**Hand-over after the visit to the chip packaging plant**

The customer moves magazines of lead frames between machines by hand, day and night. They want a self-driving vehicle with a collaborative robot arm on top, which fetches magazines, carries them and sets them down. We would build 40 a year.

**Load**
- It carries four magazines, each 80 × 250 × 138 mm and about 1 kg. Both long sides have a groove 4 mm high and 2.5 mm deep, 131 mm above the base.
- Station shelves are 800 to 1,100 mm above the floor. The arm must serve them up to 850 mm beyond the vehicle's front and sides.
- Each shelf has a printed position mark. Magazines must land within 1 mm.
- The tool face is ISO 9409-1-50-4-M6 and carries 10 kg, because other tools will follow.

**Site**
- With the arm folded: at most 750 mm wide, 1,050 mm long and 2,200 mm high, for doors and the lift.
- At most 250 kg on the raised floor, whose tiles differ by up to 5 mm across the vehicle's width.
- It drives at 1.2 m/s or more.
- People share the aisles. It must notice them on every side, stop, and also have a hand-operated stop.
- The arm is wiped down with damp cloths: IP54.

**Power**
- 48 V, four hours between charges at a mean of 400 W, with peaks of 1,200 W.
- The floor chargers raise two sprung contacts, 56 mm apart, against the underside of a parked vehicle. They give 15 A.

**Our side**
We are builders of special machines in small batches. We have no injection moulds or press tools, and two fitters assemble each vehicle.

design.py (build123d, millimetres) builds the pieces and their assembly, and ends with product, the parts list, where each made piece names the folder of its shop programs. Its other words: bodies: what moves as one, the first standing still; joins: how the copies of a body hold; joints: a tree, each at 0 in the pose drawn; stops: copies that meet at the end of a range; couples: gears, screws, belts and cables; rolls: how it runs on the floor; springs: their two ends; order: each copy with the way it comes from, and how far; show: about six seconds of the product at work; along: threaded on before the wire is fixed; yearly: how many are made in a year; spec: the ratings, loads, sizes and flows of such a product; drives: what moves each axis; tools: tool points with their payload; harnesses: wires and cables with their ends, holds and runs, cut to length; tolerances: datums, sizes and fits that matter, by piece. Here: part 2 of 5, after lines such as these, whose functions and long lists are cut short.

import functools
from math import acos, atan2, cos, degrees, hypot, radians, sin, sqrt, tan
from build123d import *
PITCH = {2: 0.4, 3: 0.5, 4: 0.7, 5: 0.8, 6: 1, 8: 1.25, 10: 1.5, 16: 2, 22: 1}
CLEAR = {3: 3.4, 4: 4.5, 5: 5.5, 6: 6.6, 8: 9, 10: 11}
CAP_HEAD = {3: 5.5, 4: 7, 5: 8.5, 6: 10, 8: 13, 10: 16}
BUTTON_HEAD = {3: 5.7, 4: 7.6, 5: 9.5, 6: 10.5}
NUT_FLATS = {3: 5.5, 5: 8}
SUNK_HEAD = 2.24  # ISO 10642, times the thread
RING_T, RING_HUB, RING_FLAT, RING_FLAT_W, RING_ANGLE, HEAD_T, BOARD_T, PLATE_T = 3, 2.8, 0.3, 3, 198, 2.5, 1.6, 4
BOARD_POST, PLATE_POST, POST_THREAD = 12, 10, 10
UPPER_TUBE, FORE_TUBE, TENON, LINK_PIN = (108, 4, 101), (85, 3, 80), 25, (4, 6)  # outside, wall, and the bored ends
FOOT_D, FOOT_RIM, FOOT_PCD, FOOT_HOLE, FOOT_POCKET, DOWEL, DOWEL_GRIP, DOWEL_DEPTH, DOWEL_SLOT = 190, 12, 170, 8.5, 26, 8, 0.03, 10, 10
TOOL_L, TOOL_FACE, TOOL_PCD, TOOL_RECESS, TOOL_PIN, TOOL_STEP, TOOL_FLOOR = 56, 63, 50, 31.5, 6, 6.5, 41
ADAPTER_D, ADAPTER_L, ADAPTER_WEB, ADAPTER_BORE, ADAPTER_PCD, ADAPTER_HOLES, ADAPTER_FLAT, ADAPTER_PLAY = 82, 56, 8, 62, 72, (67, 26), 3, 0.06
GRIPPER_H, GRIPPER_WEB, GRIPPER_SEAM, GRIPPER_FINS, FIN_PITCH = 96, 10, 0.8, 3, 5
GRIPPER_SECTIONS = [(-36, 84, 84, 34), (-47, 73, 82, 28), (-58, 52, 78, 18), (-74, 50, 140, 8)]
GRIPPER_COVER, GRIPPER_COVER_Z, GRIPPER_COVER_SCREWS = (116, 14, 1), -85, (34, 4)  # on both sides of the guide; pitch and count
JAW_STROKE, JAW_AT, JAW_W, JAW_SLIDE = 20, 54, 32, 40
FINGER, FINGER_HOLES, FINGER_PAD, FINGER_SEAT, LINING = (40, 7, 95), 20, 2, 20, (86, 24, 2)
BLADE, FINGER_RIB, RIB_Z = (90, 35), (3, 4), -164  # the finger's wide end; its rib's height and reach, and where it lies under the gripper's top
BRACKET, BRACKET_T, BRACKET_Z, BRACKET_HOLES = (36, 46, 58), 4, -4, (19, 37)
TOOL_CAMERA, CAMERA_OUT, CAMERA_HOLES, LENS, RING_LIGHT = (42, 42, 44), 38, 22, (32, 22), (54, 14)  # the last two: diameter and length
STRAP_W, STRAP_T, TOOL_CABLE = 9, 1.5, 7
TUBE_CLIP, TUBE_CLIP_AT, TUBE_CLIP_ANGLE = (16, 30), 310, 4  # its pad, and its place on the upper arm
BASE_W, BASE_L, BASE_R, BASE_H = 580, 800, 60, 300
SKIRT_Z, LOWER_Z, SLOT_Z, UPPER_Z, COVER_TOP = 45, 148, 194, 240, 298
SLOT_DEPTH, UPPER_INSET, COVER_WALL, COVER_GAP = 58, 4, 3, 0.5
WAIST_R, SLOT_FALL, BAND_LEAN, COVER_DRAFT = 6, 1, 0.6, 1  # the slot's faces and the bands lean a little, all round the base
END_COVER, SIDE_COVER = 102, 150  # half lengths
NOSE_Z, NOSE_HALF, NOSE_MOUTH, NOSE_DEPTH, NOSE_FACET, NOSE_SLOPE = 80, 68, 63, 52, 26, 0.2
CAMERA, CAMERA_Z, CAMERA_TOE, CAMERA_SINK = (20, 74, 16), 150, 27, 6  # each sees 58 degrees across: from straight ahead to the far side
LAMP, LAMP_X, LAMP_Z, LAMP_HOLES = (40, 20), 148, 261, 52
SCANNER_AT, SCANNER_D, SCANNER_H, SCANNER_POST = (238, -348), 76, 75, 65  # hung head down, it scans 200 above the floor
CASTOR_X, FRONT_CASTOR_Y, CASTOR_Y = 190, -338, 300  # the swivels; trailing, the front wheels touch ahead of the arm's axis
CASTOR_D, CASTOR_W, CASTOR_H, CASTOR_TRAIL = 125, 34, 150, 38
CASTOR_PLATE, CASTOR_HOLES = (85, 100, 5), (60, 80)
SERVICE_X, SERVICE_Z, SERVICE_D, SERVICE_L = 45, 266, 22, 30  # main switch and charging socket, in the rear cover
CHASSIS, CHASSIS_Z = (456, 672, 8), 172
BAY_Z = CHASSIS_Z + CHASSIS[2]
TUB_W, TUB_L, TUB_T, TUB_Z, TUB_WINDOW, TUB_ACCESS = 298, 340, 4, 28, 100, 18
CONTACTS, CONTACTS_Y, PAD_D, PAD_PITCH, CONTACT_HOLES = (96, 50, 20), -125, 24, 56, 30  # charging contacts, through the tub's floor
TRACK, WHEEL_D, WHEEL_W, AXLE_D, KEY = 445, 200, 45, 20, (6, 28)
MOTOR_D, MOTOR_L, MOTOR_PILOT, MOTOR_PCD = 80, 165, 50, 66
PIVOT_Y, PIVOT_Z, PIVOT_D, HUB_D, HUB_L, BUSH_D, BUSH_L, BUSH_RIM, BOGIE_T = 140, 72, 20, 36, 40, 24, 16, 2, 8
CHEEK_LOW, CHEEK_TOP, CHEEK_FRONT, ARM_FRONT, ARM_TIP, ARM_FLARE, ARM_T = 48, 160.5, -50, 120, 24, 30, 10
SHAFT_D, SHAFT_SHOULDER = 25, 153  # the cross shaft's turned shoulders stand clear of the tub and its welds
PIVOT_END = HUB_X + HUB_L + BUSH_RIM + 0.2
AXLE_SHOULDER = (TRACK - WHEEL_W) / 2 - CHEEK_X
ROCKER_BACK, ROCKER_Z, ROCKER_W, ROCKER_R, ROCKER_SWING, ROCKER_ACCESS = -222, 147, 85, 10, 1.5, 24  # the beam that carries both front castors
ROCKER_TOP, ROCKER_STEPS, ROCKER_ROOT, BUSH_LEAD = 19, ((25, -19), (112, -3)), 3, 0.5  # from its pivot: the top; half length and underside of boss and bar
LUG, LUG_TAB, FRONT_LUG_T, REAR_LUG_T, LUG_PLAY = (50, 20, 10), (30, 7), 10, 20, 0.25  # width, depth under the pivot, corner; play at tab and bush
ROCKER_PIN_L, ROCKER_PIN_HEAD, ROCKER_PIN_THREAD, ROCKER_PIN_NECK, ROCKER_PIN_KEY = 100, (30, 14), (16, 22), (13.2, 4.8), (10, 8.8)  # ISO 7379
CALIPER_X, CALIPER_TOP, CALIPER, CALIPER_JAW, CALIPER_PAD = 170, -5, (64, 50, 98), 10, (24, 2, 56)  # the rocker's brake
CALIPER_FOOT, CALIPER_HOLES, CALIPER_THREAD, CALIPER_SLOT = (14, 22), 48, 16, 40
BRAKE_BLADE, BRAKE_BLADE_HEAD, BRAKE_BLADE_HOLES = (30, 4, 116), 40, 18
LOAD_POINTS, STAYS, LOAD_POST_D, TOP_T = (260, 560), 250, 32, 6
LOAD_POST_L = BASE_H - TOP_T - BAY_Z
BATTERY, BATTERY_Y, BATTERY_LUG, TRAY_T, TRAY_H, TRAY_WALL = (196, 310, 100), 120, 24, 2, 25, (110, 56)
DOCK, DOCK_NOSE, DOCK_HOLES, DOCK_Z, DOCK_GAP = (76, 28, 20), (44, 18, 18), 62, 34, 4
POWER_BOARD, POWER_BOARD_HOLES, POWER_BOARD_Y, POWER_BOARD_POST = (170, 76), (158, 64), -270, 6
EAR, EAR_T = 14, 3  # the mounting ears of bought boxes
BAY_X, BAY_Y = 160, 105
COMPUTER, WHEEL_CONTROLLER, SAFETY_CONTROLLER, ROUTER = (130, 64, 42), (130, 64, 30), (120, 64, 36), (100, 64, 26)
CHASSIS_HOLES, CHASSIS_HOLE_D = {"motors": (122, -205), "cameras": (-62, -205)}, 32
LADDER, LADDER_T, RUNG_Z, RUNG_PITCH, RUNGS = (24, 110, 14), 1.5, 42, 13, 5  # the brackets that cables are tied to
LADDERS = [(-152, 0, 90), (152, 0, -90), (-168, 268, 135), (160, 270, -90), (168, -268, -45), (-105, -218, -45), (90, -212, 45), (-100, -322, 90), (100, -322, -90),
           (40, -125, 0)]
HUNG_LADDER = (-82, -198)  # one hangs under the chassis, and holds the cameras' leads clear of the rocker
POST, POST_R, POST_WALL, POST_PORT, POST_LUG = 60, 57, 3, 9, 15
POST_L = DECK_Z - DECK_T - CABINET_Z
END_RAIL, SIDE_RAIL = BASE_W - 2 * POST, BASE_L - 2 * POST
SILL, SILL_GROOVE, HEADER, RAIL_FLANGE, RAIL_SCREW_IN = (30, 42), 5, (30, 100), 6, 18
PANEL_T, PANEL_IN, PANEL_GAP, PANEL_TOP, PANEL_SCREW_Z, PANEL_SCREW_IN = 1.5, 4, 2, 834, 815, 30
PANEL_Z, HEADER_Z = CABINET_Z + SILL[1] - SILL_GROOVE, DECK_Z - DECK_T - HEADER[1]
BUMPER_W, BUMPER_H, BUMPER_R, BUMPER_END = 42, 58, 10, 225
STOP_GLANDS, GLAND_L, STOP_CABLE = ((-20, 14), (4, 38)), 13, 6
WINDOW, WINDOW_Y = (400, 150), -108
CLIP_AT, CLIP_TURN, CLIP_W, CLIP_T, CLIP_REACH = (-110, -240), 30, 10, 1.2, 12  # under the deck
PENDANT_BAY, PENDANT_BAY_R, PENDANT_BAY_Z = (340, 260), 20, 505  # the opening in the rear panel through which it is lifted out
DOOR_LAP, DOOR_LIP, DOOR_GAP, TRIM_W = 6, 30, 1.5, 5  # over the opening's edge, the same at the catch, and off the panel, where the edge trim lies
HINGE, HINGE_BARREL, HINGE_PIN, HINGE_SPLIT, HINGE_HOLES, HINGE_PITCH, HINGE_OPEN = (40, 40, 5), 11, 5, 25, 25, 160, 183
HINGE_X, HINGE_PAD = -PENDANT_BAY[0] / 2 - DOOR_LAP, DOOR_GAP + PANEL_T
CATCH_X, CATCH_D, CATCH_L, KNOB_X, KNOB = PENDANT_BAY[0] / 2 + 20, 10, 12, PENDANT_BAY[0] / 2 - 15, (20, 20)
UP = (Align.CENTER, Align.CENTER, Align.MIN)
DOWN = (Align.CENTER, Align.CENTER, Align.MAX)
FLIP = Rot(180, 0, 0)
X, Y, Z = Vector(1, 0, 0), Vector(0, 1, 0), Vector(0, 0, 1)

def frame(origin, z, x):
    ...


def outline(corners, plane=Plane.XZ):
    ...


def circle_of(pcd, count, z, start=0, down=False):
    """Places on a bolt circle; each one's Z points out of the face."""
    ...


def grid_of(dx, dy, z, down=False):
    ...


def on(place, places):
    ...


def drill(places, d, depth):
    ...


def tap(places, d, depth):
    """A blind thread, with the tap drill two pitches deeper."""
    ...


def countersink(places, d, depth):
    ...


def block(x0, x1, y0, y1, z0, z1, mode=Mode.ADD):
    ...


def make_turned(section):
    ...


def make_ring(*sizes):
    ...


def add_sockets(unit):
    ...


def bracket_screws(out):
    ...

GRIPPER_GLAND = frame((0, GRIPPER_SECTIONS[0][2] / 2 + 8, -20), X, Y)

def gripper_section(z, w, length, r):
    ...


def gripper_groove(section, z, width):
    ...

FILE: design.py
def make_gripper_body():
    """A finned motor housing that tapers to a waist and spreads into the guide of the jaws."""
    drum, guide, h = GRIPPER_SECTIONS[0], GRIPPER_SECTIONS[-1], GRIPPER_H
    grooves = [gripper_groove(drum, -GRIPPER_WEB + 2, GRIPPER_SEAM), gripper_groove(guide, guide[0] - 1, GRIPPER_SEAM),
               *[gripper_groove(drum, drum[0] + (k + 1) * FIN_PITCH, 2) for k in range(GRIPPER_FINS)]]
    with BuildPart() as body:
        extrude(gripper_section(*drum), amount=-drum[0])
        chamfer(body.edges().group_by(Axis.Z)[-1], 1)
        loft([gripper_section(*section) for section in GRIPPER_SECTIONS[:3]])
        loft([gripper_section(*section) for section in GRIPPER_SECTIONS[2:]])
        extrude(gripper_section(*guide), amount=-h - guide[0])
        chamfer(body.edges().group_by(Axis.Z)[0], 1.5)
        add(grooves, mode=Mode.SUBTRACT)
        for side in (X, -X):
            cover = Plane(side * guide[1] / 2 + Z * GRIPPER_COVER_Z, x_dir=Y, z_dir=side)
            with BuildSketch(cover):
                RectangleRounded(*GRIPPER_COVER[:2], 4)
            extrude(amount=GRIPPER_COVER[2])
            with BuildSketch(cover.offset(GRIPPER_COVER[2])), GridLocations(GRIPPER_COVER_SCREWS[0], 1, GRIPPER_COVER_SCREWS[1], 1):
                Circle(BUTTON_HEAD[3] / 2)
                RegularPolygon(1, 6, major_radius=False, mode=Mode.SUBTRACT)
            extrude(amount=1.5)
        with Locations(GRIPPER_GLAND):
            Box(22, 16, 16)
            Cylinder(6, GLAND_L + 5, align=UP)
        with BuildSketch(Plane.XZ.offset(drum[2] / 2)), Locations((0, -15)):
            SlotOverall(14, 5)  # status lamp
        extrude(amount=1)
        block(-JAW_SLIDE / 2, JAW_SLIDE / 2, -JAW_AT - 10, JAW_AT + 10, 4 - h, 14 - h, Mode.SUBTRACT)
        block(-JAW_W / 2 - 0.1, JAW_W / 2 + 0.1, -JAW_AT - 10, JAW_AT + 10, -h, 4 - h, Mode.SUBTRACT)
        add(make_turned([(0, 0), ((ADAPTER_BORE - ADAPTER_PLAY) / 2, 0), ((ADAPTER_BORE - ADAPTER_PLAY) / 2, 3, 0.5), (0, 3)]))
        with BuildSketch(), Locations((0, ADAPTER_PCD / 2)):
            SlotOverall(TOOL_PIN + 1, TOOL_PIN + DOWEL_GRIP, rotation=90)
        extrude(amount=-7, mode=Mode.SUBTRACT)
        drill(grid_of(*ADAPTER_HOLES, 0), CLEAR[5], GRIPPER_WEB)
        drill(grid_of(*ADAPTER_HOLES, -GRIPPER_WEB), CAP_HEAD[5] + 1, h)
    return body.part


def finger_places(y):
    return on(frame((0, y, -GRIPPER_H - 12), Y, X), grid_of(FINGER_HOLES, 0, 0))


def make_gripper_jaw():
    """Drawn open; its rack reaches past the middle, beside the other jaw's."""
    h, slide = GRIPPER_H, JAW_SLIDE / 2 - 0.05
    with BuildPart() as jaw:
        block(-slide, slide, JAW_AT - 11, JAW_AT + 10, 4.05 - h, 13.95 - h)
        block(0.5, slide, JAW_STROKE * 2 + 11 - JAW_AT, JAW_AT, 4.05 - h, 13.95 - h)
        block(-JAW_W / 2, JAW_W / 2, JAW_AT - 11, JAW_AT, -h - 22, 5 - h)
        drill(finger_places(JAW_AT), 5, 11)
    return jaw.part


FINGER_TOP = -GRIPPER_H - 2
FINGER_TIP = FINGER_TOP - FINGER[2]


def finger_outline():
    """Drawn with the height as Y."""
    shank, blade = FINGER[0] / 2, BLADE[0] / 2
    half = [(blade, FINGER_TIP), (blade, FINGER_TIP + BLADE[1]), (shank, FINGER_TIP + BLADE[1] + 15), (shank, FINGER_TOP)]
    with BuildSketch() as shape:
        add(outline(half + [(-x, z) for x, z in reversed(half)], Plane.XY))
        fillet(shape.vertices().group_by(Axis.Y)[2], 10)
    return shape.sketch


def make_finger():
    """Screwed to the outside of a jaw. Its rib lies in the magazine's groove, so the load can neither slip nor pivot."""
    pad, back = JAW_AT - FINGER_PAD, JAW_AT + FINGER[1]
    with BuildPart() as finger:
        extrude(Plane.XZ.offset(-pad) * finger_outline(), amount=back - pad, dir=Y)
        block(-BLADE[0] / 2, BLADE[0] / 2, pad - FINGER_RIB[1], pad, RIB_Z - FINGER_RIB[0] / 2, RIB_Z + FINGER_RIB[0] / 2)
        block(-FINGER[0], FINGER[0], pad, JAW_AT, FINGER_TOP - FINGER_SEAT, FINGER_TOP, Mode.SUBTRACT)
        drill(finger_places(back), CLEAR[5], FINGER[1])
    return finger.part


LINING_PLACE = frame((0, JAW_AT - FINGER_PAD, FINGER_TIP + LINING[1] / 2 + 2), -Y, X)


def make_finger_lining():
    with BuildPart() as lining:
        with BuildSketch():
            RectangleRounded(*LINING[:2], 3)
        extrude(amount=LINING[2])
    return lining.part


def make_strap(d):
    """Round a limb, with a loop for the tool cable."""
    loop = (d / 2 + STRAP_T + TOOL_CABLE / 2, 0)
    with BuildPart() as strap:
        with BuildSketch():
            for more, mode in ((STRAP_T, Mode.ADD), (0, Mode.SUBTRACT)):
                Circle(d / 2 + more, mode=mode)
                with Locations(loop):
                    Circle(TOOL_CABLE / 2 + more, mode=mode)
        extrude(amount=STRAP_W / 2, both=True)
    return strap.part


def make_tube_clip():
    r = UPPER_TUBE[0] / 2
    with BuildPart() as clip:
        with BuildSketch():
            Circle(r + STRAP_T)
            Circle(r, mode=Mode.SUBTRACT)
            Rectangle(2 * r, TUBE_CLIP[0], align=(Align.MIN, Align.CENTER), mode=Mode.INTERSECT)
        extrude(amount=TUBE_CLIP[1] / 2, both=True)
        with BuildSketch(), Locations((r + STRAP_T + TOOL_CABLE / 2 + 0.1, 0)):
            Circle(TOOL_CABLE / 2 + CLIP_T)
            Circle(TOOL_CABLE / 2, mode=Mode.SUBTRACT)
        extrude(amount=CLIP_W / 2, both=True)
    return clip.part


CAMERA_SEAT, CAMERA_THREADS = Pos(0, CAMERA_OUT, BRACKET_T), grid_of(CAMERA_HOLES, CAMERA_HOLES, 0, down=True)
CAMERA_SCREWS = on(Pos(0, CAMERA_OUT), CAMERA_THREADS)
CAMERA_GLAND = frame((-TOOL_CAMERA[0] / 2, 0, TOOL_CAMERA[2] / 2), -X, Y)


def make_camera_bracket():
    with BuildPart() as bracket:
        add(make_angle(BRACKET, BRACKET_T))
        drill(bracket_screws(BRACKET_T), CLEAR[5], BRACKET_T)
        drill(CAMERA_SCREWS, CLEAR[4], BRACKET_T)
    return bracket.part


def make_tool_camera():
    """Looks along the fingers at the station's marker, and so corrects the docking error"""
    h, lens, light = TOOL_CAMERA[2], LENS[0] / 2, RING_LIGHT[0] / 2
    neck, front = h + LENS[1], h + LENS[1] + RING_LIGHT[1]
    with BuildPart() as camera:
        with BuildSketch():
            RectangleRounded(*TOOL_CAMERA[:2], 6)
        extrude(amount=h)
        chamfer(camera.edges().filter_by(Plane.XY), 1)
        revolve(outline([(0, h), (lens - 2, h), (lens - 2, h + 4), (lens, h + 4, 0.5), (lens, neck - 6, 0.5), (lens - 1, neck - 6), (lens - 1, neck), (light, neck, 3),
                         (light, front, 0.8), (light - 2, front), (light - 2, front - 1), (lens, front - 1), (lens, front), (lens - 2, front), (lens - 6, front - 5), (0, front - 4)]), Axis.Z)
        with Locations(CAMERA_GLAND):
            Cylinder(7.5, GLAND_L, align=UP)
        drill(CAMERA_THREADS, 4, 8)
    return camera.part


# ================================================================ Fasteners

def make_screw(standard, d, length):
    r = d / 2
    heads = {"ISO4762": lambda: [(r, 0), (CAP_HEAD[d] / 2, 0), (CAP_HEAD[d] / 2, d, d / 10), (0, d)],
             "ISO7380": lambda: [(r, 0), (BUTTON_HEAD[d] / 2, 0), (BUTTON_HEAD[d] / 2, 0.1 * d), (0.72 * d, 0.36 * d), (0.42 * d, 0.55 * d), (0, 0.55 * d)],
             "ISO10642": lambda: [(r, (1 - SUNK_HEAD) * r), (SUNK_HEAD * r, 0), (0, 0)],
             "ISO4026": lambda: [(r, 0), (0, 0)],
             "TAPPING": lambda: [(r, 0), (0.96 * d, 0), (0.96 * d, 0.75 * d, 0.3 * d), (0, 0.75 * d)]}
    head = heads[standard]()
    with BuildPart() as screw:
        revolve(outline([(0, -length), (r, -length, d / 10), *head]), Axis.Z)
        with BuildSketch(Plane.XY.offset(head[-1][1])):
            RegularPolygon((0.4 if standard == "ISO4762" else 0.31) * d, 6, major_radius=False)
        extrude(amount=-0.4 * d, mode=Mode.SUBTRACT)
    return screw.part


def stud(length):
    """The standoffs under a joint's board also pass through its rear flange, and those under its cap through the cover plate."""
    return {BOARD_POST: 15, PLATE_POST: 6, SCANNER_POST: 8}.get(length, 10)


def make_standoff(length, d=3):
    with BuildPart() as standoff:
        with BuildSketch():
            RegularPolygon(NUT_FLATS[d] / 2, 6, major_radius=False)
        extrude(amount=length)
        Cylinder(d / 2, stud(length), align=DOWN)
        drill([Pos(0, 0, length)], d, min(length - 0.5, d + 4))
    return standoff.part


def make_thumb_screw(length):
    return make_turned([(0, -length), (2.5, -length, 0.5), (2.5, 0), (5, 0), (5, 7.5), (10, 7.5, 0.5), (10, 11.5, 0.5), (0, 11.5)])


def make_nut(d, flats, height):
    with BuildPart() as nut:
        with BuildSketch():
            RegularPolygon(flats / 2, 6, major_radius=False)
            Circle(d / 2, mode=Mode.SUBTRACT)
        extrude(amount=height)
    return nut.part


def make_dowel(d, length, edge=0.5):
    return make_turned([(0, 0), (d / 2, 0, edge), (d / 2, length, edge), (0, length)])


# ================================================================ Base: covers

HALF_W, HALF_L = BASE_W / 2, BASE_L / 2
WAIST_X, WAIST_Y = HALF_W - SLOT_DEPTH, HALF_L - SLOT_DEPTH
TAB_IN, TAB_W, TAB_T, INSERT = 17, 22, 4, (6, 8)
TAB_TOE, TAB_RIB_PITCH, TAB_RIB_RISE, TAB_RIB_END = 8, 15, 40, 15  # a foot's length past its screw; its two ribs' pitch, height over it and depth at their lower end
CORNER_RIB_Z, NOSE_RIB_Z, SKIRT_RIB_Z = 170, 126, 55  # the ribs end above the castors' seats, in the nose's slanted sides and in a lip behind the skirt
BOTH_ENDS = [Pos(), Rot(0, 0, 180)]
END_TABS = [Pos(x, TAB_IN - WAIST_Y, BAY_Z + TAB_T) for x in (-80, 80)]
SIDE_TABS = [Pos(WAIST_X - TAB_IN, y, BAY_Z + TAB_T) * Rot(0, 0, 90) for y in (-120, 120)]
SCANNER = Pos(*SCANNER_AT, BAY_Z) * Rot(0, 0, 45)
SCANNER_TOP = SCANNER * Pos(0, 0, SCANNER_POST + TAB_T)
SCANNER_SCREWS = [Pos(x, SCANNER_D / 2 + 8) for x in (-9, 9)]


def corner_tabs(hand):
    return [Pos(hand * 130, TAB_IN - WAIST_Y, BAY_Z + TAB_T), Pos(hand * (WAIST_X - TAB_IN), -180, BAY_Z + TAB_T) * Rot(0, 0, hand * 90)]


def lamp_place(hand):
    """On the inner face of the upper band, Z outward."""
    return frame((hand * LAMP_X, UPPER_INSET + COVER_WALL - HALF_L, LAMP_Z), -Y, X)


def lamp_screws(hand, behind):
    return on(lamp_place(hand), grid_of(LAMP_HOLES, 0, -behind, down=True))


def service_place(hand):
    """On the leaning outer face of the upper band, Z outward."""
    lean = BAND_LEAN / (COVER_TOP - UPPER_Z)
    return frame((hand * SERVICE_X, UPPER_INSET + lean * (COVER_TOP - SERVICE_Z) - HALF_L, SERVICE_Z), (0, -1, -lean), X)


def mouth_half(z):
    return NOSE_MOUTH + NOSE_SLOPE * (z - NOSE_Z)


def camera_place(hand):
    """In a niche in a slanted side of the nose's recess: Z is the line of sight, Y runs up that side."""
    up = Vector(hand * NOSE_SLOPE, 0, 1)
    across = Y.cross(up).normalized()
    sight = -Y * cos(radians(CAMERA_TOE)) - across * hand * sin(radians(CAMERA_TOE))
    return frame(Vector(hand * (mouth_half(CAMERA_Z) - NOSE_FACET / 2), NOSE_DEPTH / 2 - HALF_L, CAMERA_Z) - sight * CAMERA_SINK, sight, up.cross(sight))


def camera_screws(behind):
    return grid_of(0, 45, -CAMERA[2] - behind, down=True)


def hull_band(corners, radius):
    """A section, drawn outward from a corner's centre, that runs all round the base; its second corner is rounded."""
    x, y = HALF_W - BASE_R, HALF_L - BASE_R
    with BuildSketch(Plane.XZ) as section:
        with BuildLine():
            Polyline(corners, close=True)
        make_face()
        fillet(section.vertices().sort_by_distance((*corners[1], 0))[0], radius)
    side, end = (Pos(x, y) * Rot(0, 0, angle) * section.sketch for angle in (0, 90))
    with BuildPart() as band:
        revolve(side, Axis((x, y, 0), Z), 90)
        extrude(side, amount=y, dir=-Y)
        extrude(end, amount=x, dir=-X)
        block(0, x, 0, y, corners[0][1], corners[-1][1])
        mirror(about=Plane.XZ)
        mirror(about=Plane.YZ)
    return band.part


def waist(inset):
    with BuildPart() as body:
        with BuildSketch(Plane.XY.offset(BAY_Z + TAB_T)):
            RectangleRounded(2 * (WAIST_X - inset), 2 * (WAIST_Y - inset), WAIST_R - inset)
        extrude(amount=UPPER_Z - BAY_Z, taper=-COVER_DRAFT)
    return body.part


@functools.cache
def hull(inset):
    """Lower band, scanner slot and upper band; with an inset, the room inside them."""
    floor, ceiling = SLOT_Z - inset, UPPER_Z + inset
    lower, upper = BASE_R - inset, BASE_R - inset - UPPER_INSET
    with BuildPart() as body:
        add(waist(inset))
        add(hull_band([(0, floor + SLOT_FALL), (lower - BAND_LEAN, floor), (lower, LOWER_Z), (0, LOWER_Z)], 9 - inset))
        add(hull_band([(0, ceiling - SLOT_FALL), (upper - BAND_LEAN, ceiling), (upper, COVER_TOP), (0, COVER_TOP)], 5 - inset))
    return body.part


def inserts(tabs):
    return [tab * Pos(0, 0, INSERT[1] - TAB_T) for tab in tabs]


def tab_rib(low):
    """From a tab's toe up the slot's wall, out under the slot's floor and down the cover, halfway into each wall."""
    inner, floor, end = COVER_WALL / 2 - TAB_IN, SLOT_Z - COVER_WALL / 2 - BAY_Z - TAB_T, low - BAY_Z - TAB_T
    outer = inner - SLOT_DEPTH
    corners = [(TAB_TOE - 1, -TAB_T), (TAB_TOE - 1, 0), (inner, TAB_RIB_RISE), (inner, floor), (outer, floor, 5), (outer, end), (outer + TAB_RIB_END, end), (inner, -TAB_T)]
    return outline(corners, Plane.YZ)


def add_tabs(places, low):
    """Feet that reach down from the slot's wall to the chassis, each with a boss for an insert between two ribs."""
    height, wall, rib = SLOT_Z - BAY_Z - 0.5, COVER_WALL - TAB_IN, tab_rib(low)
    with BuildPart() as tab:
        with BuildSketch(Plane.XY.offset(-TAB_T)):
            with Locations((0, -TAB_IN)):
                Rectangle(TAB_W, TAB_IN + TAB_TOE, align=(Align.CENTER, Align.MIN))
        extrude(amount=height, taper=-COVER_DRAFT)
        step = [(wall, 0), (10, 0), (10, height), (wall - height * tan(radians(COVER_DRAFT)), height)]
        extrude(outline(step, Plane.YZ), amount=TAB_W, both=True, mode=Mode.SUBTRACT)
        for hand in (-1, 1):
            extrude(Pos(hand * TAB_RIB_PITCH / 2, 0) * rib, amount=TAB_T / 2, both=True)
    with Locations(*places):
        add(tab.part)
        Cone(INSERT[0], INSERT[0] - 0.2, INSERT[1] - TAB_T, align=UP)
    drill(inserts(places), *INSERT)


def nose(inset):
    half, low = NOSE_HALF - inset, NOSE_Z + inset
    top = END_COVER - COVER_GAP - 1.2 * inset
    with BuildPart() as body:
        extrude(outline([(-half, low), (half, low), (top, LOWER_Z), (-top, LOWER_Z)], Plane.XZ.offset(HALF_L - inset)), amount=SLOT_DEPTH, dir=Y)
    return body.part


def recess(more):
    with BuildPart() as body:
        sections = []
        for depth in (0, NOSE_DEPTH + more):
            share, top = depth / NOSE_DEPTH, SLOT_Z + 1
            low, narrow = NOSE_Z + 7 + 18 * share - more, NOSE_FACET * share - 1.15 * more
            a, b = mouth_half(low) - narrow, mouth_half(top) - narrow
            sections.append(outline([(-a, low), (a, low), (b, top), (-b, top)], Plane.XZ.offset(HALF_L - depth)))
        loft(sections, ruled=True)
    return body.part


def make_end_cover(cameras):
    w, length, depth = CAMERA
    seats = [camera_place(hand) for hand in (-1, 1)]
    with BuildPart() as room:
        add([hull(COVER_WALL), nose(COVER_WALL)])
        if cameras:
            add(recess(COVER_WALL), mode=Mode.SUBTRACT)
            with Locations(*seats):
                Box(w + 2 * COVER_WALL, length + 2 * COVER_WALL, 2 * (depth + COVER_WALL), mode=Mode.SUBTRACT)
    with BuildPart() as cover:
        add(hull(0))
        block(COVER_GAP - END_COVER, END_COVER - COVER_GAP, -BASE_L, 0, 0, BASE_H, Mode.INTERSECT)
        add(nose(0))
        if cameras:
            block(-NOSE_MOUTH, NOSE_MOUTH, NOSE_DEPTH - HALF_L, -WAIST_Y, SLOT_Z, UPPER_Z)
        add(room.part, mode=Mode.SUBTRACT)
        add_tabs(END_TABS, NOSE_RIB_Z)
        if cameras:
            add(recess(0), mode=Mode.SUBTRACT)
        else:
            drill([service_place(hand) * Pos(0, 0, 1) for hand in (-1, 1)], SERVICE_D + 0.4, COVER_WALL + 2)
        for seat in seats if cameras else []:
            with Locations(seat * Pos(0, 0, -depth)):
                Box(w + 0.6, length + 0.6, 2 * depth + COVER_WALL, align=UP, mode=Mode.SUBTRACT)
                Box(10, 16, COVER_WALL, align=DOWN, mode=Mode.SUBTRACT)
            drill(on(seat, camera_screws(COVER_WALL)), CLEAR[3], COVER_WALL)
    return cover.part


def scanner_outline(more):
    with BuildSketch() as sketch:
        Circle(SCANNER_D / 2 + more)
        Rectangle(SCANNER_D + 2 * more, SCANNER_D / 2 + more, align=(Align.CENTER, Align.MIN))
    return sketch.sketch


def scanner_opening():
    with BuildPart() as body:
        with BuildSketch(Plane(SCANNER)):
            add(scanner_outline(1.5))
            Rectangle(SCANNER_D + 3, 0.8 * SCANNER_D, align=(Align.CENTER, Align.MIN))
        extrude(amount=SCANNER_H, taper=-COVER_DRAFT)
    return body.part

def make_corner_cover(hand):
    """The right-hand one opens round a scanner."""
    x, y, lean = END_COVER + COVER_GAP / 2, SIDE_COVER + COVER_GAP / 2, 0.7
    ends = [(x, WAIST_Y - 4), (x + lean, HALF_L + 1), (HALF_W + 1, HALF_L + 1), (HALF_W + 1, y + lean), (WAIST_X - 4, y), (x, y)]
    with BuildPart() as cover:
        add(hull(0))
        add(hull(COVER_WALL), mode=Mode.SUBTRACT)
        extrude(outline([(hand * a, -b) for a, b in ends], Plane.XY), amount=BASE_H, dir=Z, mode=Mode.INTERSECT)
        add_tabs(corner_tabs(hand), CORNER_RIB_Z)
        with BuildSketch(Plane(lamp_place(hand))):
            RectangleRounded(LAMP[0] + 0.6, LAMP[1] + 0.6, 6)
        extrude(amount=COVER_WALL, both=True, mode=Mode.SUBTRACT)
        with Locations(*lamp_screws(hand, 7)):
            Cone(3.2, 3, 7, align=DOWN)
        drill(lamp_screws(hand, 7), 2.3, 8)
        if hand > 0:
            add(scanner_opening(), mode=Mode.SUBTRACT)
    return cover.part


def make_side_cover():
    half, arch = SIDE_COVER - COVER_GAP, (TRACK + WHEEL_W) / 2 + 6
    with BuildPart() as cover:
        add(hull(0))
        block(0, BASE_W, -half, half, 0, BASE_H, Mode.INTERSECT)
        block(WAIST_X, arch + COVER_WALL, -63, 63, SLOT_Z, WHEEL_D + 14)
        add(hull(COVER_WALL), mode=Mode.SUBTRACT)
        block(0, arch, -60, 60, LOWER_Z, WHEEL_D + 14 - COVER_WALL, Mode.SUBTRACT)
        extrude(outline([(-half, LOWER_Z), (20 - half, SKIRT_Z, 10), (half - 20, SKIRT_Z, 10), (half, LOWER_Z)], Plane.YZ.offset(HALF_W)), amount=COVER_WALL, dir=-X)
        add_tabs(SIDE_TABS, SKIRT_RIB_Z)
        lip, back = SIDE_TABS[1].position.Y + TAB_RIB_PITCH / 2, HALF_W - COVER_WALL / 2
        block(back - TAB_RIB_END, back, -lip, lip, SKIRT_RIB_Z, SKIRT_RIB_Z + COVER_WALL)
    return cover.part


# ================================================================ Base: chassis and bogies

BAYS = {"Computer": (COMPUTER, -1, -1), "Wheel controller": (WHEEL_CONTROLLER, 1, -1), "Safety controller": (SAFETY_CONTROLLER, 1, 1), "Router": (ROUTER, -1, 1)}


def bay_place(name):
    return Pos(BAYS[name][1] * BAY_X, BAYS[name][2] * BAY_Y, BAY_Z) * Rot(0, 0, 90)


def ear_places(size):
    return grid_of(size[0] + EAR, size[1] - 40 if size[1] > 100 else 0, EAR_T)


def plan(places):
    return [(p.position.X, p.position.Y) for p in places]


def lifted(points, z, down=False):
    return [Pos(x, y, z) * (FLIP if down else Pos()) for x, y in points]


LADDER_PLACES = [Pos(x, y, BAY_Z) * Rot(0, 0, turn) for x, y, turn in LADDERS] + [frame((*HUNG_LADDER, CHASSIS_Z), -Z, -Y)]
LADDER_HOLES, LADDER_SLOT = [(x, LADDER[2] - 5) for x in (-6, 6)], (7, RUNG_PITCH - 4)
LADDER_SLOTS = [RUNG_Z + (k - 0.5) * RUNG_PITCH for k in range(RUNGS + 1)]
LADDER_SCREWS = [place * p for place in LADDER_PLACES for p in lifted(LADDER_HOLES, LADDER_T)]
COVER_SCREWS = plan([end * p for end in BOTH_ENDS for p in END_TABS + SIDE_TABS + corner_tabs(-1) + corner_tabs(1)])
TRAY = Pos(0, BATTERY_Y, BAY_Z)
TRAY_HALF, TRAY_FRONT, TRAY_REAR = BATTERY[0] / 2 + 2 * TRAY_T + 0.5, -BATTERY[1] / 2 - DOCK_GAP - TRAY_T, BATTERY[1] / 2 + BATTERY_LUG
TRAY_SCREWS = [(hand * x, y) for hand in (-1, 1) for x, y in ((82, TRAY_FRONT - 4), (TRAY_HALF + 6, 122))]
BATTERY_SCREWS = [(x, TRAY_REAR - 11) for x in (-74, 74)]
DOCK_PLACE = frame((0, TRAY_FRONT, DOCK_Z), -Y, X)
ROCKER = Pos(0, ROCKER_BACK, ROCKER_Z)
ROCKER_SEAT, ROCKER_DROP = CASTOR_H - ROCKER_Z, CHASSIS_Z - ROCKER_Z
ROCKER_CASTORS = [Pos(x, FRONT_CASTOR_Y - ROCKER_BACK, ROCKER_SEAT) for x in (-CASTOR_X, CASTOR_X)]
ROCKER_THREADS = [seat * p for seat in ROCKER_CASTORS for p in grid_of(*CASTOR_HOLES, 0, down=True)]
ROCKER_WINDOWS = on(Pos(0, -LOAD_POINTS[1] / 2 - ROCKER_BACK), grid_of(LOAD_POINTS[0], 0, 0))  # round the heads of the load posts' screws
ROCKER_MOUTHS = [frame((0, -ROCKER_W, 0), -Y, X), frame((0, 0, 0), Y, X)]
FRONT_LUG, REAR_LUG = (ROCKER * frame((0, y, 0), -Y, X) for y in (-ROCKER_W - BUSH_RIM - LUG_PLAY, BUSH_RIM + LUG_PLAY + REAR_LUG_T))
CALIPER_PLACE = ROCKER * Pos(CALIPER_X, 0)
CALIPER_BACK = CALIPER[1] - CALIPER_JAW
CALIPER_SCREWS = on(Pos(0, CALIPER_BACK - CALIPER_FOOT[1] / 2), grid_of(CALIPER_HOLES, 0, ROCKER_DROP))
BLADE_SCREWS = on(frame((0, 0, (ROCKER_SEAT + ROCKER_TOP) / 2), Y, X), grid_of(BRAKE_BLADE_HOLES, 0, 0))
BLADE_THREADS, BLADE_THREAD = on(Pos(CALIPER_X, 0), BLADE_SCREWS), 14
CHASSIS_SCREWS = {5: COVER_SCREWS, 6: plan(on(CALIPER_PLACE, CALIPER_SCREWS))}
CHASSIS_THREADS = {3: plan(on(Pos(0, POWER_BOARD_Y), grid_of(*POWER_BOARD_HOLES, 0)) + LADDER_SCREWS),
                   4: plan([bay_place(name) * p for name in BAYS for p in ear_places(BAYS[name][0])]),
                   5: plan(on(TRAY, lifted(TRAY_SCREWS + BATTERY_SCREWS, 0)) + [end * SCANNER * p for end in BOTH_ENDS for p in SCANNER_SCREWS])}
LOAD_POSTS, STAY_POSTS = plan(grid_of(*LOAD_POINTS, 0)), plan(grid_of(STAYS, 0, 0))
TUB_HOLES = {TUB_ACCESS: STAY_POSTS, PAD_D + 6: plan(on(Pos(0, CONTACTS_Y), grid_of(PAD_PITCH, 0, 0))), CLEAR[4]: plan(on(Pos(0, CONTACTS_Y), grid_of(0, CONTACT_HOLES, 0)))}


def chassis_outline():
    with BuildSketch() as sketch:
        RectangleRounded(*CHASSIS[:2], 12)
        with Locations(*plan(end * SCANNER for end in BOTH_ENDS)):
            Circle(SCANNER_D / 2, mode=Mode.SUBTRACT)
        with GridLocations(TRACK + WHEEL_W, 1, 2, 1):
            RectangleRounded(2 * WHEEL_W + 10, 170, 8, mode=Mode.SUBTRACT)
        with Locations(*CHASSIS_HOLES.values()):
            Circle(CHASSIS_HOLE_D / 2, mode=Mode.SUBTRACT)
        with Locations(*LOAD_POSTS, *STAY_POSTS):
            Circle(CLEAR[10] / 2, mode=Mode.SUBTRACT)
        for lug, t in ((FRONT_LUG, FRONT_LUG_T), (REAR_LUG, REAR_LUG_T)):
            with Locations(*plan([lug * Pos(0, 0, t / 2)])):
                Rectangle(LUG_TAB[0] + LUG_PLAY, t + LUG_PLAY, mode=Mode.SUBTRACT)
    return sketch.sketch


def make_chassis():
    with BuildPart() as chassis:
        extrude(chassis_outline(), amount=CHASSIS[2])
        for d, points in CHASSIS_SCREWS.items():
            drill(lifted(points, CHASSIS[2]), CLEAR[d], CHASSIS[2])
        for d, points in CHASSIS_THREADS.items():
            drill(lifted(points, CHASSIS[2]), d, CHASSIS[2])
    return chassis.part


def channel(width, height, t):
    """A U of sheet, bent with an inside radius of one thickness."""
    with BuildSketch(Plane.XZ) as sketch:
        RectangleRounded(width, 2 * height, 2 * t, align=(Align.CENTER, Align.MIN))
        with Locations((0, t)):
            RectangleRounded(width - 2 * t, 2 * height, t, align=(Align.CENTER, Align.MIN), mode=Mode.SUBTRACT)
        Rectangle(width, 2 * height, mode=Mode.INTERSECT)
    return sketch.sketch


def make_angle(size, t):
    """An L of sheet along X, with its foot toward +Y."""
    w, h, foot = size
    with BuildPart() as angle:
        extrude(Rot(0, 0, 90) * Pos(foot, 0) * channel(2 * foot, h, t), amount=w / 2, both=True)
        split(bisect_by=Plane.XZ.offset(-foot))
    return angle.part


def make_tie_bracket():
    with BuildPart() as bracket:
        add(make_angle(LADDER, LADDER_T))
        with BuildSketch(Plane.XZ), Locations(*[(0, z) for z in LADDER_SLOTS]):
            RectangleRounded(*LADDER_SLOT, 1)
        extrude(amount=-LADDER_T, mode=Mode.SUBTRACT)
        drill(lifted(LADDER_HOLES, LADDER_T), CLEAR[3], LADDER_T)
    return bracket.part


def make_tub():
    with BuildPart() as tub:
        extrude(channel(TUB_W, CHASSIS_Z - TUB_Z, TUB_T), amount=TUB_L / 2, both=True)
        drill([frame((TUB_W / 2, 0, WHEEL_D / 2 - TUB_Z), X, Y)], TUB_WINDOW, TUB_W)
        drill([frame((TUB_W / 2, PIVOT_Y, PIVOT_Z - TUB_Z), X, Y)], SHAFT_D + 0.3, TUB_W)
        for d, points in TUB_HOLES.items():
            drill(lifted(points, TUB_T), d, TUB_T)
    return tub.part


CROSS_SHAFT_SECTION = [(0, -PIVOT_END), (PIVOT_D / 2 - 0.02, -PIVOT_END, 1), (PIVOT_D / 2 - 0.02, -SHAFT_SHOULDER), (SHAFT_D / 2, -SHAFT_SHOULDER),
                       (SHAFT_D / 2, SHAFT_SHOULDER), (PIVOT_D / 2 - 0.02, SHAFT_SHOULDER), (PIVOT_D / 2 - 0.02, PIVOT_END, 1), (0, PIVOT_END)]


def make_cross_shaft():
    with BuildPart() as shaft:
        revolve(outline(CROSS_SHAFT_SECTION), Axis.Z)
        tap([Pos(0, 0, PIVOT_END), Pos(0, 0, -PIVOT_END) * FLIP], 8, 17)
    return shaft.part


def make_bogie_cheek():
    """Drawn with the base's Y and Z as X and Y."""
    nib = CASTOR_Y - CASTOR_PLATE[1] / 2 - 1
    with BuildPart() as cheek:
        extrude(outline([(CHEEK_FRONT, CHEEK_LOW, 22), (PIVOT_Y + 28, CHEEK_LOW - 2, 12), (PIVOT_Y + 28, 95), (nib, CASTOR_H - 12), (nib, CASTOR_H), (ARM_FRONT, CASTOR_H),
                         (ARM_FRONT, CHEEK_TOP), (CHEEK_FRONT, CHEEK_TOP)], Plane.XY), amount=BOGIE_T, dir=Z)
        drill([Pos(0, WHEEL_D / 2, BOGIE_T)], MOTOR_PILOT + 0.3, BOGIE_T)
        drill(on(Pos(0, WHEEL_D / 2), circle_of(MOTOR_PCD, 4, BOGIE_T, 45)), CLEAR[6], BOGIE_T)
        drill([Pos(PIVOT_Y, PIVOT_Z, BOGIE_T)], HUB_D - 1.7, BOGIE_T)
    return cheek.part


def make_bogie_arm():
    x, y = CASTOR_PLATE[0] / 2, CASTOR_PLATE[1] / 2
    half = [(ARM_TIP / 2, ARM_FRONT - CASTOR_Y), (ARM_TIP / 2, -y - ARM_FLARE), (x, -y), (x, y, 5)]
    with BuildPart() as arm:
        extrude(outline(half + [(-u, *rest) for u, *rest in reversed(half)], Plane.XY), amount=ARM_T, dir=Z)
        drill(grid_of(*CASTOR_HOLES, ARM_T), 8, ARM_T)
    return arm.part


HUB_SECTION = [(BUSH_D / 2, 0, 0.5), (HUB_D / 2, 0, 0.5), (HUB_D / 2, HUB_L - BOGIE_T), (HUB_D / 2 - 1, HUB_L - BOGIE_T), (HUB_D / 2 - 1, HUB_L, 0.5), (BUSH_D / 2, HUB_L, 0.5)]
LOAD_POST_SECTION = [(0, 0), (LOAD_POST_D / 2, 0, 1), (LOAD_POST_D / 2, LOAD_POST_L, 1), (0, LOAD_POST_L)]


def make_load_post():
    with BuildPart() as post:
        revolve(outline(LOAD_POST_SECTION), Axis.Z)
        tap([FLIP, Pos(0, 0, LOAD_POST_L)], 10, 24)
    return post.part


def rocker_outline():
    w, length, _ = CASTOR_PLATE
    reach, ahead = ROCKER_BACK - FRONT_CASTOR_Y + length / 2, (Align.CENTER, Align.MAX)
    with BuildSketch() as sketch:
        Rectangle(2 * CASTOR_X + w, reach, align=ahead)
        with Locations((0, -ROCKER_W)):
            Rectangle(2 * CASTOR_X - w, reach, align=ahead, mode=Mode.SUBTRACT)
        fillet(sketch.vertices(), ROCKER_R)
        with Locations(*ROCKER_WINDOWS):
            Circle(ROCKER_ACCESS / 2, mode=Mode.SUBTRACT)
    return sketch.sketch


def make_rocker():
    """Passes behind the nose and carries the front castors out beyond the chassis; drawn about its pivot, from its rear face."""
    (boss, boss_z), (bar, bar_z) = ROCKER_STEPS
    half = [(boss, boss_z), (boss, bar_z), (bar, bar_z), (bar, ROCKER_SEAT), (HALF_W, ROCKER_SEAT), (HALF_W, ROCKER_TOP)]
    with BuildPart() as rocker:
        with BuildSketch(Plane.XZ) as section:
            with BuildLine():
                Polyline(half + [(-x, z) for x, z in reversed(half)], close=True)
            make_face()
            fillet([section.vertices().sort_by_distance((hand * x, z, 0))[0] for hand in (-1, 1) for x, z in ((boss, bar_z), (bar, ROCKER_SEAT))], ROCKER_ROOT)
        extrude(amount=HALF_L, both=True)
        extrude(rocker_outline(), amount=BASE_H, both=True, mode=Mode.INTERSECT)
        with Locations(ROCKER_MOUTHS[0]):
            Hole(BUSH_D / 2)
        with Locations(*ROCKER_MOUTHS):
            Cone(BUSH_D / 2, BUSH_D / 2 + BUSH_LEAD, BUSH_LEAD, align=DOWN, mode=Mode.SUBTRACT)
        drill(ROCKER_THREADS, 8, ROCKER_TOP - ROCKER_SEAT)
        tap(BLADE_THREADS, 6, BLADE_THREAD)
    return rocker.part


def lug_outline():
    """About the pivot; the tab stands in a slot of the chassis."""
    (w, depth, corner), (tab, rise) = LUG, LUG_TAB
    half = [(w / 2, -depth, corner), (w / 2, ROCKER_DROP), (tab / 2, ROCKER_DROP), (tab / 2, ROCKER_DROP + rise, 1)]
    return outline(half + [(-u, *rest) for u, *rest in reversed(half)], Plane.XY)


def make_lug(t, bore):
    with BuildPart() as lug:
        extrude(lug_outline(), amount=t, dir=Z)
        drill([Pos(0, 0, t)], bore, t)
    return lug.part


def windowed(inset):
    """The base's outline, with the window for the cables."""
    with BuildSketch() as sketch:
        RectangleRounded(BASE_W - 2 * inset, BASE_L - 2 * inset, POST_R - inset / 2)
        with Locations((0, WINDOW_Y)):
            RectangleRounded(*WINDOW, 20, mode=Mode.SUBTRACT)
    return sketch.sketch


def make_top_plate():
    with BuildPart() as plate:
        extrude(windowed(UPPER_INSET + COVER_WALL + 1), amount=TOP_T)
        drill(lifted(LOAD_POSTS + STAY_POSTS, TOP_T), CLEAR[10], TOP_T)
    return plate.part


def add_walls(walls, t):
    """Walls folded up from a floor: the middle of each one's outer face, with Y inward, its length and its height."""
    for place, length, height in walls:
        with Locations(place):
            add(make_angle((length, height, 3 * t), t))


TRAY_WALLS = [(Pos(0, TRAY_FRONT), *TRAY_WALL), *[(Pos(hand * TRAY_HALF, -20) * Rot(0, 0, hand * 90), 256, TRAY_H) for hand in (-1, 1)]]


def tray_floor():
    with BuildSketch() as floor:
        with Locations((0, TRAY_REAR)):
            RectangleRounded(2 * TRAY_HALF - 4 * TRAY_T, TRAY_REAR - TRAY_FRONT + 14, 4, align=(Align.CENTER, Align.MAX))
        with Locations((0, TRAY_SCREWS[1][1])):
            RectangleRounded(2 * TRAY_HALF + 30, 20, 4)
        with Locations((0, TRAY_FRONT + 2 * TRAY_T)):
            Rectangle(TRAY_WALL[0] + 3 * TRAY_T, 30, align=(Align.CENTER, Align.MAX), mode=Mode.SUBTRACT)
        for place, length, _ in TRAY_WALLS:  # bend reliefs
            with Locations(place * Pos(0, 2 * TRAY_T)), GridLocations(length + 1.5 * TRAY_T, 1, 2, 1):
                Rectangle(1.5 * TRAY_T, 2 * TRAY_T, mode=Mode.SUBTRACT)
        with Locations(*TRAY_SCREWS, *BATTERY_SCREWS):
            Circle(CLEAR[5] / 2, mode=Mode.SUBTRACT)
    return floor.sketch


def dock_window():
    with BuildSketch() as window, Locations((0, DOCK_Z)):
        RectangleRounded(DOCK_NOSE[0] + 1, DOCK_NOSE[1] + 1, 1)
        with GridLocations(DOCK_HOLES, 1, 2, 1):
            Circle(CLEAR[4] / 2)
    return window.sketch


def make_battery_tray():
    """Its sides guide the battery onto the dock in its front wall."""
    with BuildPart() as tray:
        extrude(tray_floor(), amount=TRAY_T)
        add_walls(TRAY_WALLS, TRAY_T)
        extrude(Plane.XZ.offset(-TRAY_FRONT) * dock_window(), amount=-TRAY_T, mode=Mode.SUBTRACT)
    return tray.part


def make_power_board():
    with BuildPart() as board:
        Box(*POWER_BOARD, BOARD_T, align=UP)
        drill(grid_of(*POWER_BOARD_HOLES, BOARD_T), 3.2, BOARD_T)
    return board.part


# ================================================================ Base: bought pieces

def make_case(unit, size, screw):
    """A bought box with two mounting ears."""
    with BuildPart() as case:
        Box(*size, align=UP)
        fillet(case.edges().filter_by(Axis.Z), 4)
        chamfer(case.edges().group_by(Axis.Z)[-1], 1.5)
        Box(size[0] + 2 * EAR, size[1] - 10, EAR_T, align=UP)
        drill(ear_places(size), CLEAR[screw], EAR_T)
        add_sockets(unit)
    return case.part


def make_battery():
    """A slide-in pack: a ramp and the dock's socket at its nose, a handle and a lug at its tail."""
    w, length, h = BATTERY
    nose, tail = -length / 2, length / 2
    with BuildPart() as pack:
        Box(*BATTERY, align=UP)
        fillet(pack.edges().filter_by(Axis.Z), 8)
        chamfer(pack.edges().group_by(Axis.Z)[-1], 1.5)
        extrude(outline([(nose, 0), (nose + 16, 0), (nose, 5)], Plane.YZ), amount=w, both=True, mode=Mode.SUBTRACT)
        with Locations(Pos(0, 0, -TRAY_T) * DOCK_PLACE):
            Box(DOCK_NOSE[0] + 0.4, DOCK_NOSE[1] + 0.4, DOCK_NOSE[2], align=DOWN, mode=Mode.SUBTRACT)
        block(8 - w / 2, w / 2 - 8, tail, TRAY_REAR, 0, 5)
        drill(lifted(BATTERY_SCREWS, 5), CLEAR[5], 5)
        with BuildSketch(Plane.XY.offset(h - 22)), Locations((0, tail)):
            RectangleRounded(116, 76, 14)
            RectangleRounded(100, 60, 6, mode=Mode.SUBTRACT)
        extrude(amount=14)
        add_sockets("Battery")
    return pack.part


def make_battery_dock():
    with BuildPart() as dock:
        Box(*DOCK_NOSE, align=DOWN)
        chamfer(dock.edges().group_by(Axis.Z)[0], 3)
        Box(*DOCK, align=UP)
        drill(grid_of(DOCK_HOLES, 0, 0, down=True), 4, 8)
        add_sockets("Battery dock")
    return dock.part


def make_charging_contacts():
    """The base drives over its charger's sprung contacts."""
    with BuildPart() as contacts:
        Box(*CONTACTS, align=UP)
        with GridLocations(PAD_PITCH, 1, 2, 1):
            add(make_turned([(0, -TUB_T - 3), (PAD_D / 2, -TUB_T - 3, 2), (PAD_D / 2, 0), (0, 0)]))
        drill(grid_of(0, CONTACT_HOLES, 0, down=True), 4, 8)
    return contacts.part


def make_castor_plate():
    t = CASTOR_PLATE[2]
    with BuildPart() as plate:
        with BuildSketch():
            RectangleRounded(*CASTOR_PLATE[:2], 8)
        extrude(amount=-t)
        revolve(outline([(0, -t), (32, -t), (32, -10), (8, -10), (8, -16.1), (16, -16.1), (16, -19), (0, -19)]), Axis.Z)
        drill(grid_of(*CASTOR_HOLES, 0), CLEAR[8], t)
    return plate.part


CASTOR_AXLE = frame((0, -CASTOR_TRAIL, CASTOR_D / 2 - CASTOR_H), X, Y)


def make_castor_fork():
    half, y, z = CASTOR_W / 2 + 3, -CASTOR_TRAIL, CASTOR_D / 2 - CASTOR_H
    with BuildPart() as fork:
        extrude(outline([(24, -13), (-28, -13), (y - 14, z + 4), (y - 10, z - 12), (y + 10, z - 12), (24, -30)], Plane.YZ), amount=half + 3, both=True)
        block(-half, half, -CASTOR_D, CASTOR_D, -CASTOR_H, -16, Mode.SUBTRACT)
        add(make_ring(16.1, 66, -16.05, -10.05))
        drill([Pos()], 16.1, 20)
        with Locations(CASTOR_AXLE):
            Cylinder(5, 2 * half + 6)
    return fork.part


def make_castor_wheel():
    r, w = CASTOR_D / 2, CASTOR_W / 2
    half = [(5.05, w + 2.8), (14, w + 2.8), (16, w - 6), (r - 18, w - 6), (r - 15, w), (r - 5, w), (r - 1.5, w - 4), (r, w - 11)]
    return make_turned(half + [(u, -v) for u, v in reversed(half)])


def make_rocker_pin():
    """From the end of its shoulder, which seats on the rear lug."""
    (head, height), (thread, length), (neck, relief), r = ROCKER_PIN_HEAD, ROCKER_PIN_THREAD, ROCKER_PIN_NECK, PIVOT_D / 2 - 0.015
    top = ROCKER_PIN_L + height
    with BuildPart() as pin:
        revolve(outline([(0, -length), (thread / 2, -length, 1.2), (thread / 2, -relief), (neck / 2, -relief), (neck / 2, 0), (r, 0, 0.6),
                         (r, ROCKER_PIN_L), (head / 2, ROCKER_PIN_L), (head / 2, top, 1.2), (0, top)]), Axis.Z)
        with BuildSketch(Plane.XY.offset(top)):
            RegularPolygon(ROCKER_PIN_KEY[0] / 2, 6, major_radius=False)
        extrude(amount=-ROCKER_PIN_KEY[1], mode=Mode.SUBTRACT)
    return pin.part


def make_rocker_brake():
    """Springs shut its pads on the blade, and a coil lifts them. The caliper floats 1 mm each way on its feet; they are drawn as one"""
    (w, _, h), (pad_w, pad_t, pad_h), t = CALIPER, CALIPER_PAD, BRAKE_BLADE[1]
    with BuildPart() as brake:
        block(-w / 2, w / 2, -CALIPER_JAW, CALIPER_BACK, CALIPER_TOP - h, CALIPER_TOP)
        fillet(brake.edges().filter_by(Axis.Y), 3)
        block(-CALIPER_SLOT / 2, CALIPER_SLOT / 2, -pad_t, t + pad_t, CALIPER_TOP - h, CALIPER_TOP, Mode.SUBTRACT)
        with Locations(*[(0, y, CALIPER_TOP - h / 2) for y in (-pad_t / 2, t + pad_t / 2)]):
            Box(pad_w, pad_t, pad_h)
        with Locations(*CALIPER_SCREWS):
            Box(*CALIPER_FOOT, ROCKER_DROP - CALIPER_TOP, align=DOWN)
        drill(CALIPER_SCREWS, 6, CALIPER_THREAD)
    return brake.part


def make_rocker_brake_blade():
    w, t, length = BRAKE_BLADE
    half = [(w / 2, ROCKER_TOP - length, 3), (w / 2, CALIPER_TOP), (BRAKE_BLADE_HEAD / 2, ROCKER_SEAT), (BRAKE_BLADE_HEAD / 2, ROCKER_TOP, 2)]
    with BuildPart() as blade:
        extrude(outline(half + [(-u, *rest) for u, *rest in reversed(half)]), amount=t, dir=Y)
        drill(on(Pos(0, t), BLADE_SCREWS), CLEAR[6], t)
    return blade.part


def make_gearmotor():
    r, axle = MOTOR_D / 2, AXLE_D / 2
    with BuildPart() as motor:
        revolve(outline([(0, -MOTOR_L), (r - 3, -MOTOR_L, 3), (r - 3, -65), (r, -65, 1), (r, 0, 1), (MOTOR_PILOT / 2, 0), (MOTOR_PILOT / 2, 4, 0.5),
                         (axle + 3.03, 4), (axle + 3.03, -20), (axle + 8, -20), (axle + 8, -30), (0, -30)]), Axis.Z)
        drill(circle_of(MOTOR_PCD, 4, 0, 45), 6, 14)
    return motor.part


KEY_PLACE = frame((AXLE_D / 2 - 3.5, 0, AXLE_SHOULDER + WHEEL_W / 2), X, Z)
AXLE_END = AXLE_SHOULDER + WHEEL_W - 0.5


def make_key():
    with BuildPart() as key:
        with BuildSketch():
            SlotOverall(KEY[1], KEY[0])
        extrude(amount=KEY[0])
    return key.part


def make_gearmotor_shaft():
    axle = AXLE_D / 2
    with BuildPart() as shaft:
        revolve(outline([(0, -29.95), (axle + 7.9, -29.95), (axle + 7.9, -20.05), (axle + 3, -20.05), (axle + 3, AXLE_SHOULDER), (axle - 0.01, AXLE_SHOULDER),
                         (axle - 0.01, AXLE_END, 1), (0, AXLE_END)]), Axis.Z)
        with Locations(KEY_PLACE):
            add(make_key(), mode=Mode.SUBTRACT)
        drill([Pos(0, 0, AXLE_END)], 8, 17)
    return shaft.part


def make_drive_wheel():
    r, w = WHEEL_D / 2, WHEEL_W / 2
    half = [(AXLE_D / 2, w, 0.5), (21, w), (23, 6), (r - 20, 6), (r - 16, w), (r, w, 4)]
    with BuildPart() as wheel:
        revolve(outline(half + [(u, -v, *edge) for u, v, *edge in reversed(half)]), Axis.Z)
        block(0, AXLE_D / 2 + 2.8, -KEY[0] / 2, KEY[0] / 2, -w, w, Mode.SUBTRACT)
    return wheel.part


def make_flanged_bush(bore, outer, length, rim):
    return make_turned([(bore / 2, -length), (outer / 2, -length, 0.5), (outer / 2, 0), (outer / 2 + 2, 0), (outer / 2 + 2, rim, 0.5), (bore / 2, rim)])


def make_scanner():
    """Its scan plane lies 49 from its foot."""
    with BuildPart() as scanner:
        extrude(scanner_outline(0), amount=26)
        revolve(outline([(0, 26), (28, 26), (35, 58), (36, 58), (36, SCANNER_H, 3), (0, SCANNER_H)]), Axis.Z)
        block(-15, 15, 0, SCANNER_D / 2 + EAR, 0, TAB_T)
        drill(on(Pos(0, 0, TAB_T), SCANNER_SCREWS), CLEAR[5], TAB_T)
    return scanner.part


def make_camera():
    with BuildPart() as camera:
        Box(*CAMERA, align=DOWN)
        fillet(camera.edges().filter_by(Axis.Z), 4)
        drill([Pos(0, y) for y in (-25, -6, 12, 25)], 8, 1)
        drill(camera_screws(0), 3, 6)
    return camera.part


def make_lamp():
    with BuildPart() as lamp:
        with BuildSketch(Plane.XY.offset(-9)):
            RectangleRounded(*LAMP, 6)
        extrude(amount=10 + COVER_WALL)
        block(-LAMP_HOLES / 2 - 4, LAMP_HOLES / 2 + 4, -6, 6, -9.5, -7)
        drill(grid_of(LAMP_HOLES, 0, 0), 3.2, 10)
        add_sockets("Lamp")
    return lamp.part


def make_panel_unit(mouth):
    """A flush switch or socket with a threaded barrel"""
    r = SERVICE_D / 2
    return make_turned([(0, -SERVICE_L), (r - 1.5, -SERVICE_L, 1), (r - 1.5, -14), (r, -14), (r, 0), (r + 2, 0), (r + 2, 1.5, 0.8), (r - 3, 1.5), (r - 3, 1.5 - mouth), (0, 1.5 - mouth)])


# ================================================================ Cabinet, deck and riser

CORNERS = [Pos(-HALF_W, -HALF_L), Pos(HALF_W, -HALF_L) * Rot(0, 0, 90), Pos(HALF_W, HALF_L) * Rot(0, 0, 180), Pos(-HALF_W, HALF_L) * Rot(0, 0, 270)]
ENDS = [end * Pos(0, -HALF_L) for end in BOTH_ENDS]
SIDES = [end * Pos(HALF_W, 0) * Rot(0, 0, 90) for end in BOTH_ENDS]
POST_PORTS = [(POST_PORT, POST - POST_PORT), (POST - POST_PORT, POST_PORT)]


def rail_points(length):
    return [(x, RAIL_SCREW_IN) for x in (50 - length / 2, 0, length / 2 - 50)]


def panel_screws(length, y, z):
    return [frame((x, y, z), -Y, X) for x in (PANEL_SCREW_IN - length / 2, 0, length / 2 - PANEL_SCREW_IN)]


POST_SCREWS = plan([corner * p for corner in CORNERS for p in lifted(POST_PORTS, 0)])
RAIL_SCREWS = plan([wall * p for walls, length in ((ENDS, END_RAIL), (SIDES, SIDE_RAIL)) for wall in walls for p in lifted(rail_points(length), 0)])


def post_section():
    """The rounded corner lies at the origin; two lugs hold the screw ports."""
    with BuildSketch() as hollow:
        with Locations((POST / 2, POST / 2)):
            Rectangle(POST - 2 * POST_WALL, POST - 2 * POST_WALL)
        fillet(hollow.vertices().sort_by_distance((0, 0, 0))[0], POST_R - POST_WALL - 0.5)
        with Locations((0, POST), (POST, 0)):
            RectangleRounded(2 * POST_LUG, 2 * POST_LUG, 5, mode=Mode.SUBTRACT)
        fillet(hollow.vertices().sort_by_distance((0, 0, 0))[:2], 2)
    with BuildSketch() as section:
        Rectangle(POST, POST, align=Align.MIN)
        fillet(section.vertices().sort_by_distance((0, 0, 0))[0], POST_R)
        add(hollow.sketch, mode=Mode.SUBTRACT)
        with Locations(*POST_PORTS):
            Circle((6 - PITCH[6]) / 2, mode=Mode.SUBTRACT)
    return section.sketch


def make_post():
    with BuildPart() as post:
        extrude(post_section(), amount=POST_L)
        drill(lifted(POST_PORTS, POST_L) + lifted(POST_PORTS, 0, down=True), 6, 18)
    return post.part


def sill_section():
    """The bottom rail, with the groove in which a panel stands."""
    (w, h), a, b = SILL, PANEL_IN - 0.3, PANEL_IN + PANEL_T + 0.3
    with BuildSketch() as section:
        add(outline([(0, 0), (w, 0), (w, h, 1), (b, h), (b, h - SILL_GROOVE), (a, h - SILL_GROOVE), (a, h), (0, h, 1)], Plane.XY))
        add(outline([(3, RAIL_FLANGE), (w - 3, RAIL_FLANGE), (w - 3, h - 3), (b + 3, h - 3), (b + 3, h - SILL_GROOVE - 3), (3, h - SILL_GROOVE - 3)], Plane.XY), mode=Mode.SUBTRACT)
    return section.sketch


def make_sill(length):
    with BuildPart() as sill:
        extrude(Plane.YZ * sill_section(), amount=length / 2 - 0.2, both=True)
        drill(lifted(rail_points(length), RAIL_FLANGE), 6, RAIL_FLANGE)
    return sill.part


def header_section():
    """The top rail: a face for the bumper, and a flange set back for the panel."""
    (w, h), back, step = HEADER, PANEL_IN + PANEL_T, HEADER[1] - BUMPER_H
    return outline([(back, 0), (back + RAIL_FLANGE, 0), (back + RAIL_FLANGE, step + 4), (4, step + 4), (4, h - RAIL_FLANGE), (w, h - RAIL_FLANGE), (w, h), (0, h), (0, step), (back, step)], Plane.XY)


def make_header(length):
    with BuildPart() as header:
        extrude(Plane.YZ * header_section(), amount=length / 2 - 0.2, both=True)
        drill(lifted(rail_points(length), HEADER[1]) + panel_screws(length, PANEL_IN + PANEL_T, PANEL_SCREW_Z - HEADER_Z), 6, RAIL_FLANGE)
    return header.part


HINGES = on(Pos(HINGE_X, 0), grid_of(0, HINGE_PITCH, 0))


def leaf_holes(side, z, down=False):
    return on(Pos(side * HINGE_HOLES / 2, 0), grid_of(0, HINGE_HOLES, z, down))


def hinge_screws(side, z, down=False):
    return [hinge * place for hinge in HINGES for place in leaf_holes(side, z, down)]


def make_hinge_leaf(side):
    """The fixed leaf lies toward -X, and has the longer barrel and the pin."""
    (w, length, t), r = HINGE, HINGE_BARREL / 2
    low, high = (-length / 2, HINGE_SPLIT - length / 2 - 0.2) if side < 0 else (HINGE_SPLIT - length / 2, length / 2)
    with BuildPart() as leaf:
        block(side * (r + 0.3), side * w / 2, -length / 2, length / 2, 0, t)
        fillet(leaf.edges().filter_by(Axis.Z).group_by(Axis.X)[-(side > 0)], 3)
        block(0, side * (r + 0.4), low, high, 0, t)
        with Locations(frame((0, low, r), Y, X)):
            Cylinder(r, high - low, align=UP)
            Cylinder(HINGE_PIN / 2 + 0.02 * (side > 0), length - 0.5, align=UP, mode=Mode.ADD if side < 0 else Mode.SUBTRACT)
        countersink(leaf_holes(side, t), 4, t)
    return leaf.part


def make_hinge_pad():
    with BuildPart() as pad:
        with BuildSketch(), Locations((-HINGE_HOLES / 2, 0)):
            RectangleRounded(HINGE[0] - HINGE_HOLES, HINGE[1], 3)
        extrude(amount=HINGE_PAD)
        drill(leaf_holes(-1, HINGE_PAD), CLEAR[4], HINGE_PAD)
    return pad.part


DOOR_HOLES = [*plan(hinge_screws(1, 0)), (KNOB_X, 0)]


def make_door():
    """Shuts the pendant's bay; ferritic steel, for the magnetic catch"""
    with BuildPart() as door:
        with BuildSketch(), Locations((HINGE_X, 0)):
            RectangleRounded(DOOR_LAP + PENDANT_BAY[0] + DOOR_LIP, PENDANT_BAY[1] + 2 * DOOR_LAP, PENDANT_BAY_R, align=(Align.MIN, Align.CENTER))
        extrude(amount=PANEL_T)
        drill(lifted(DOOR_HOLES, PANEL_T), CLEAR[4], PANEL_T)
    return door.part
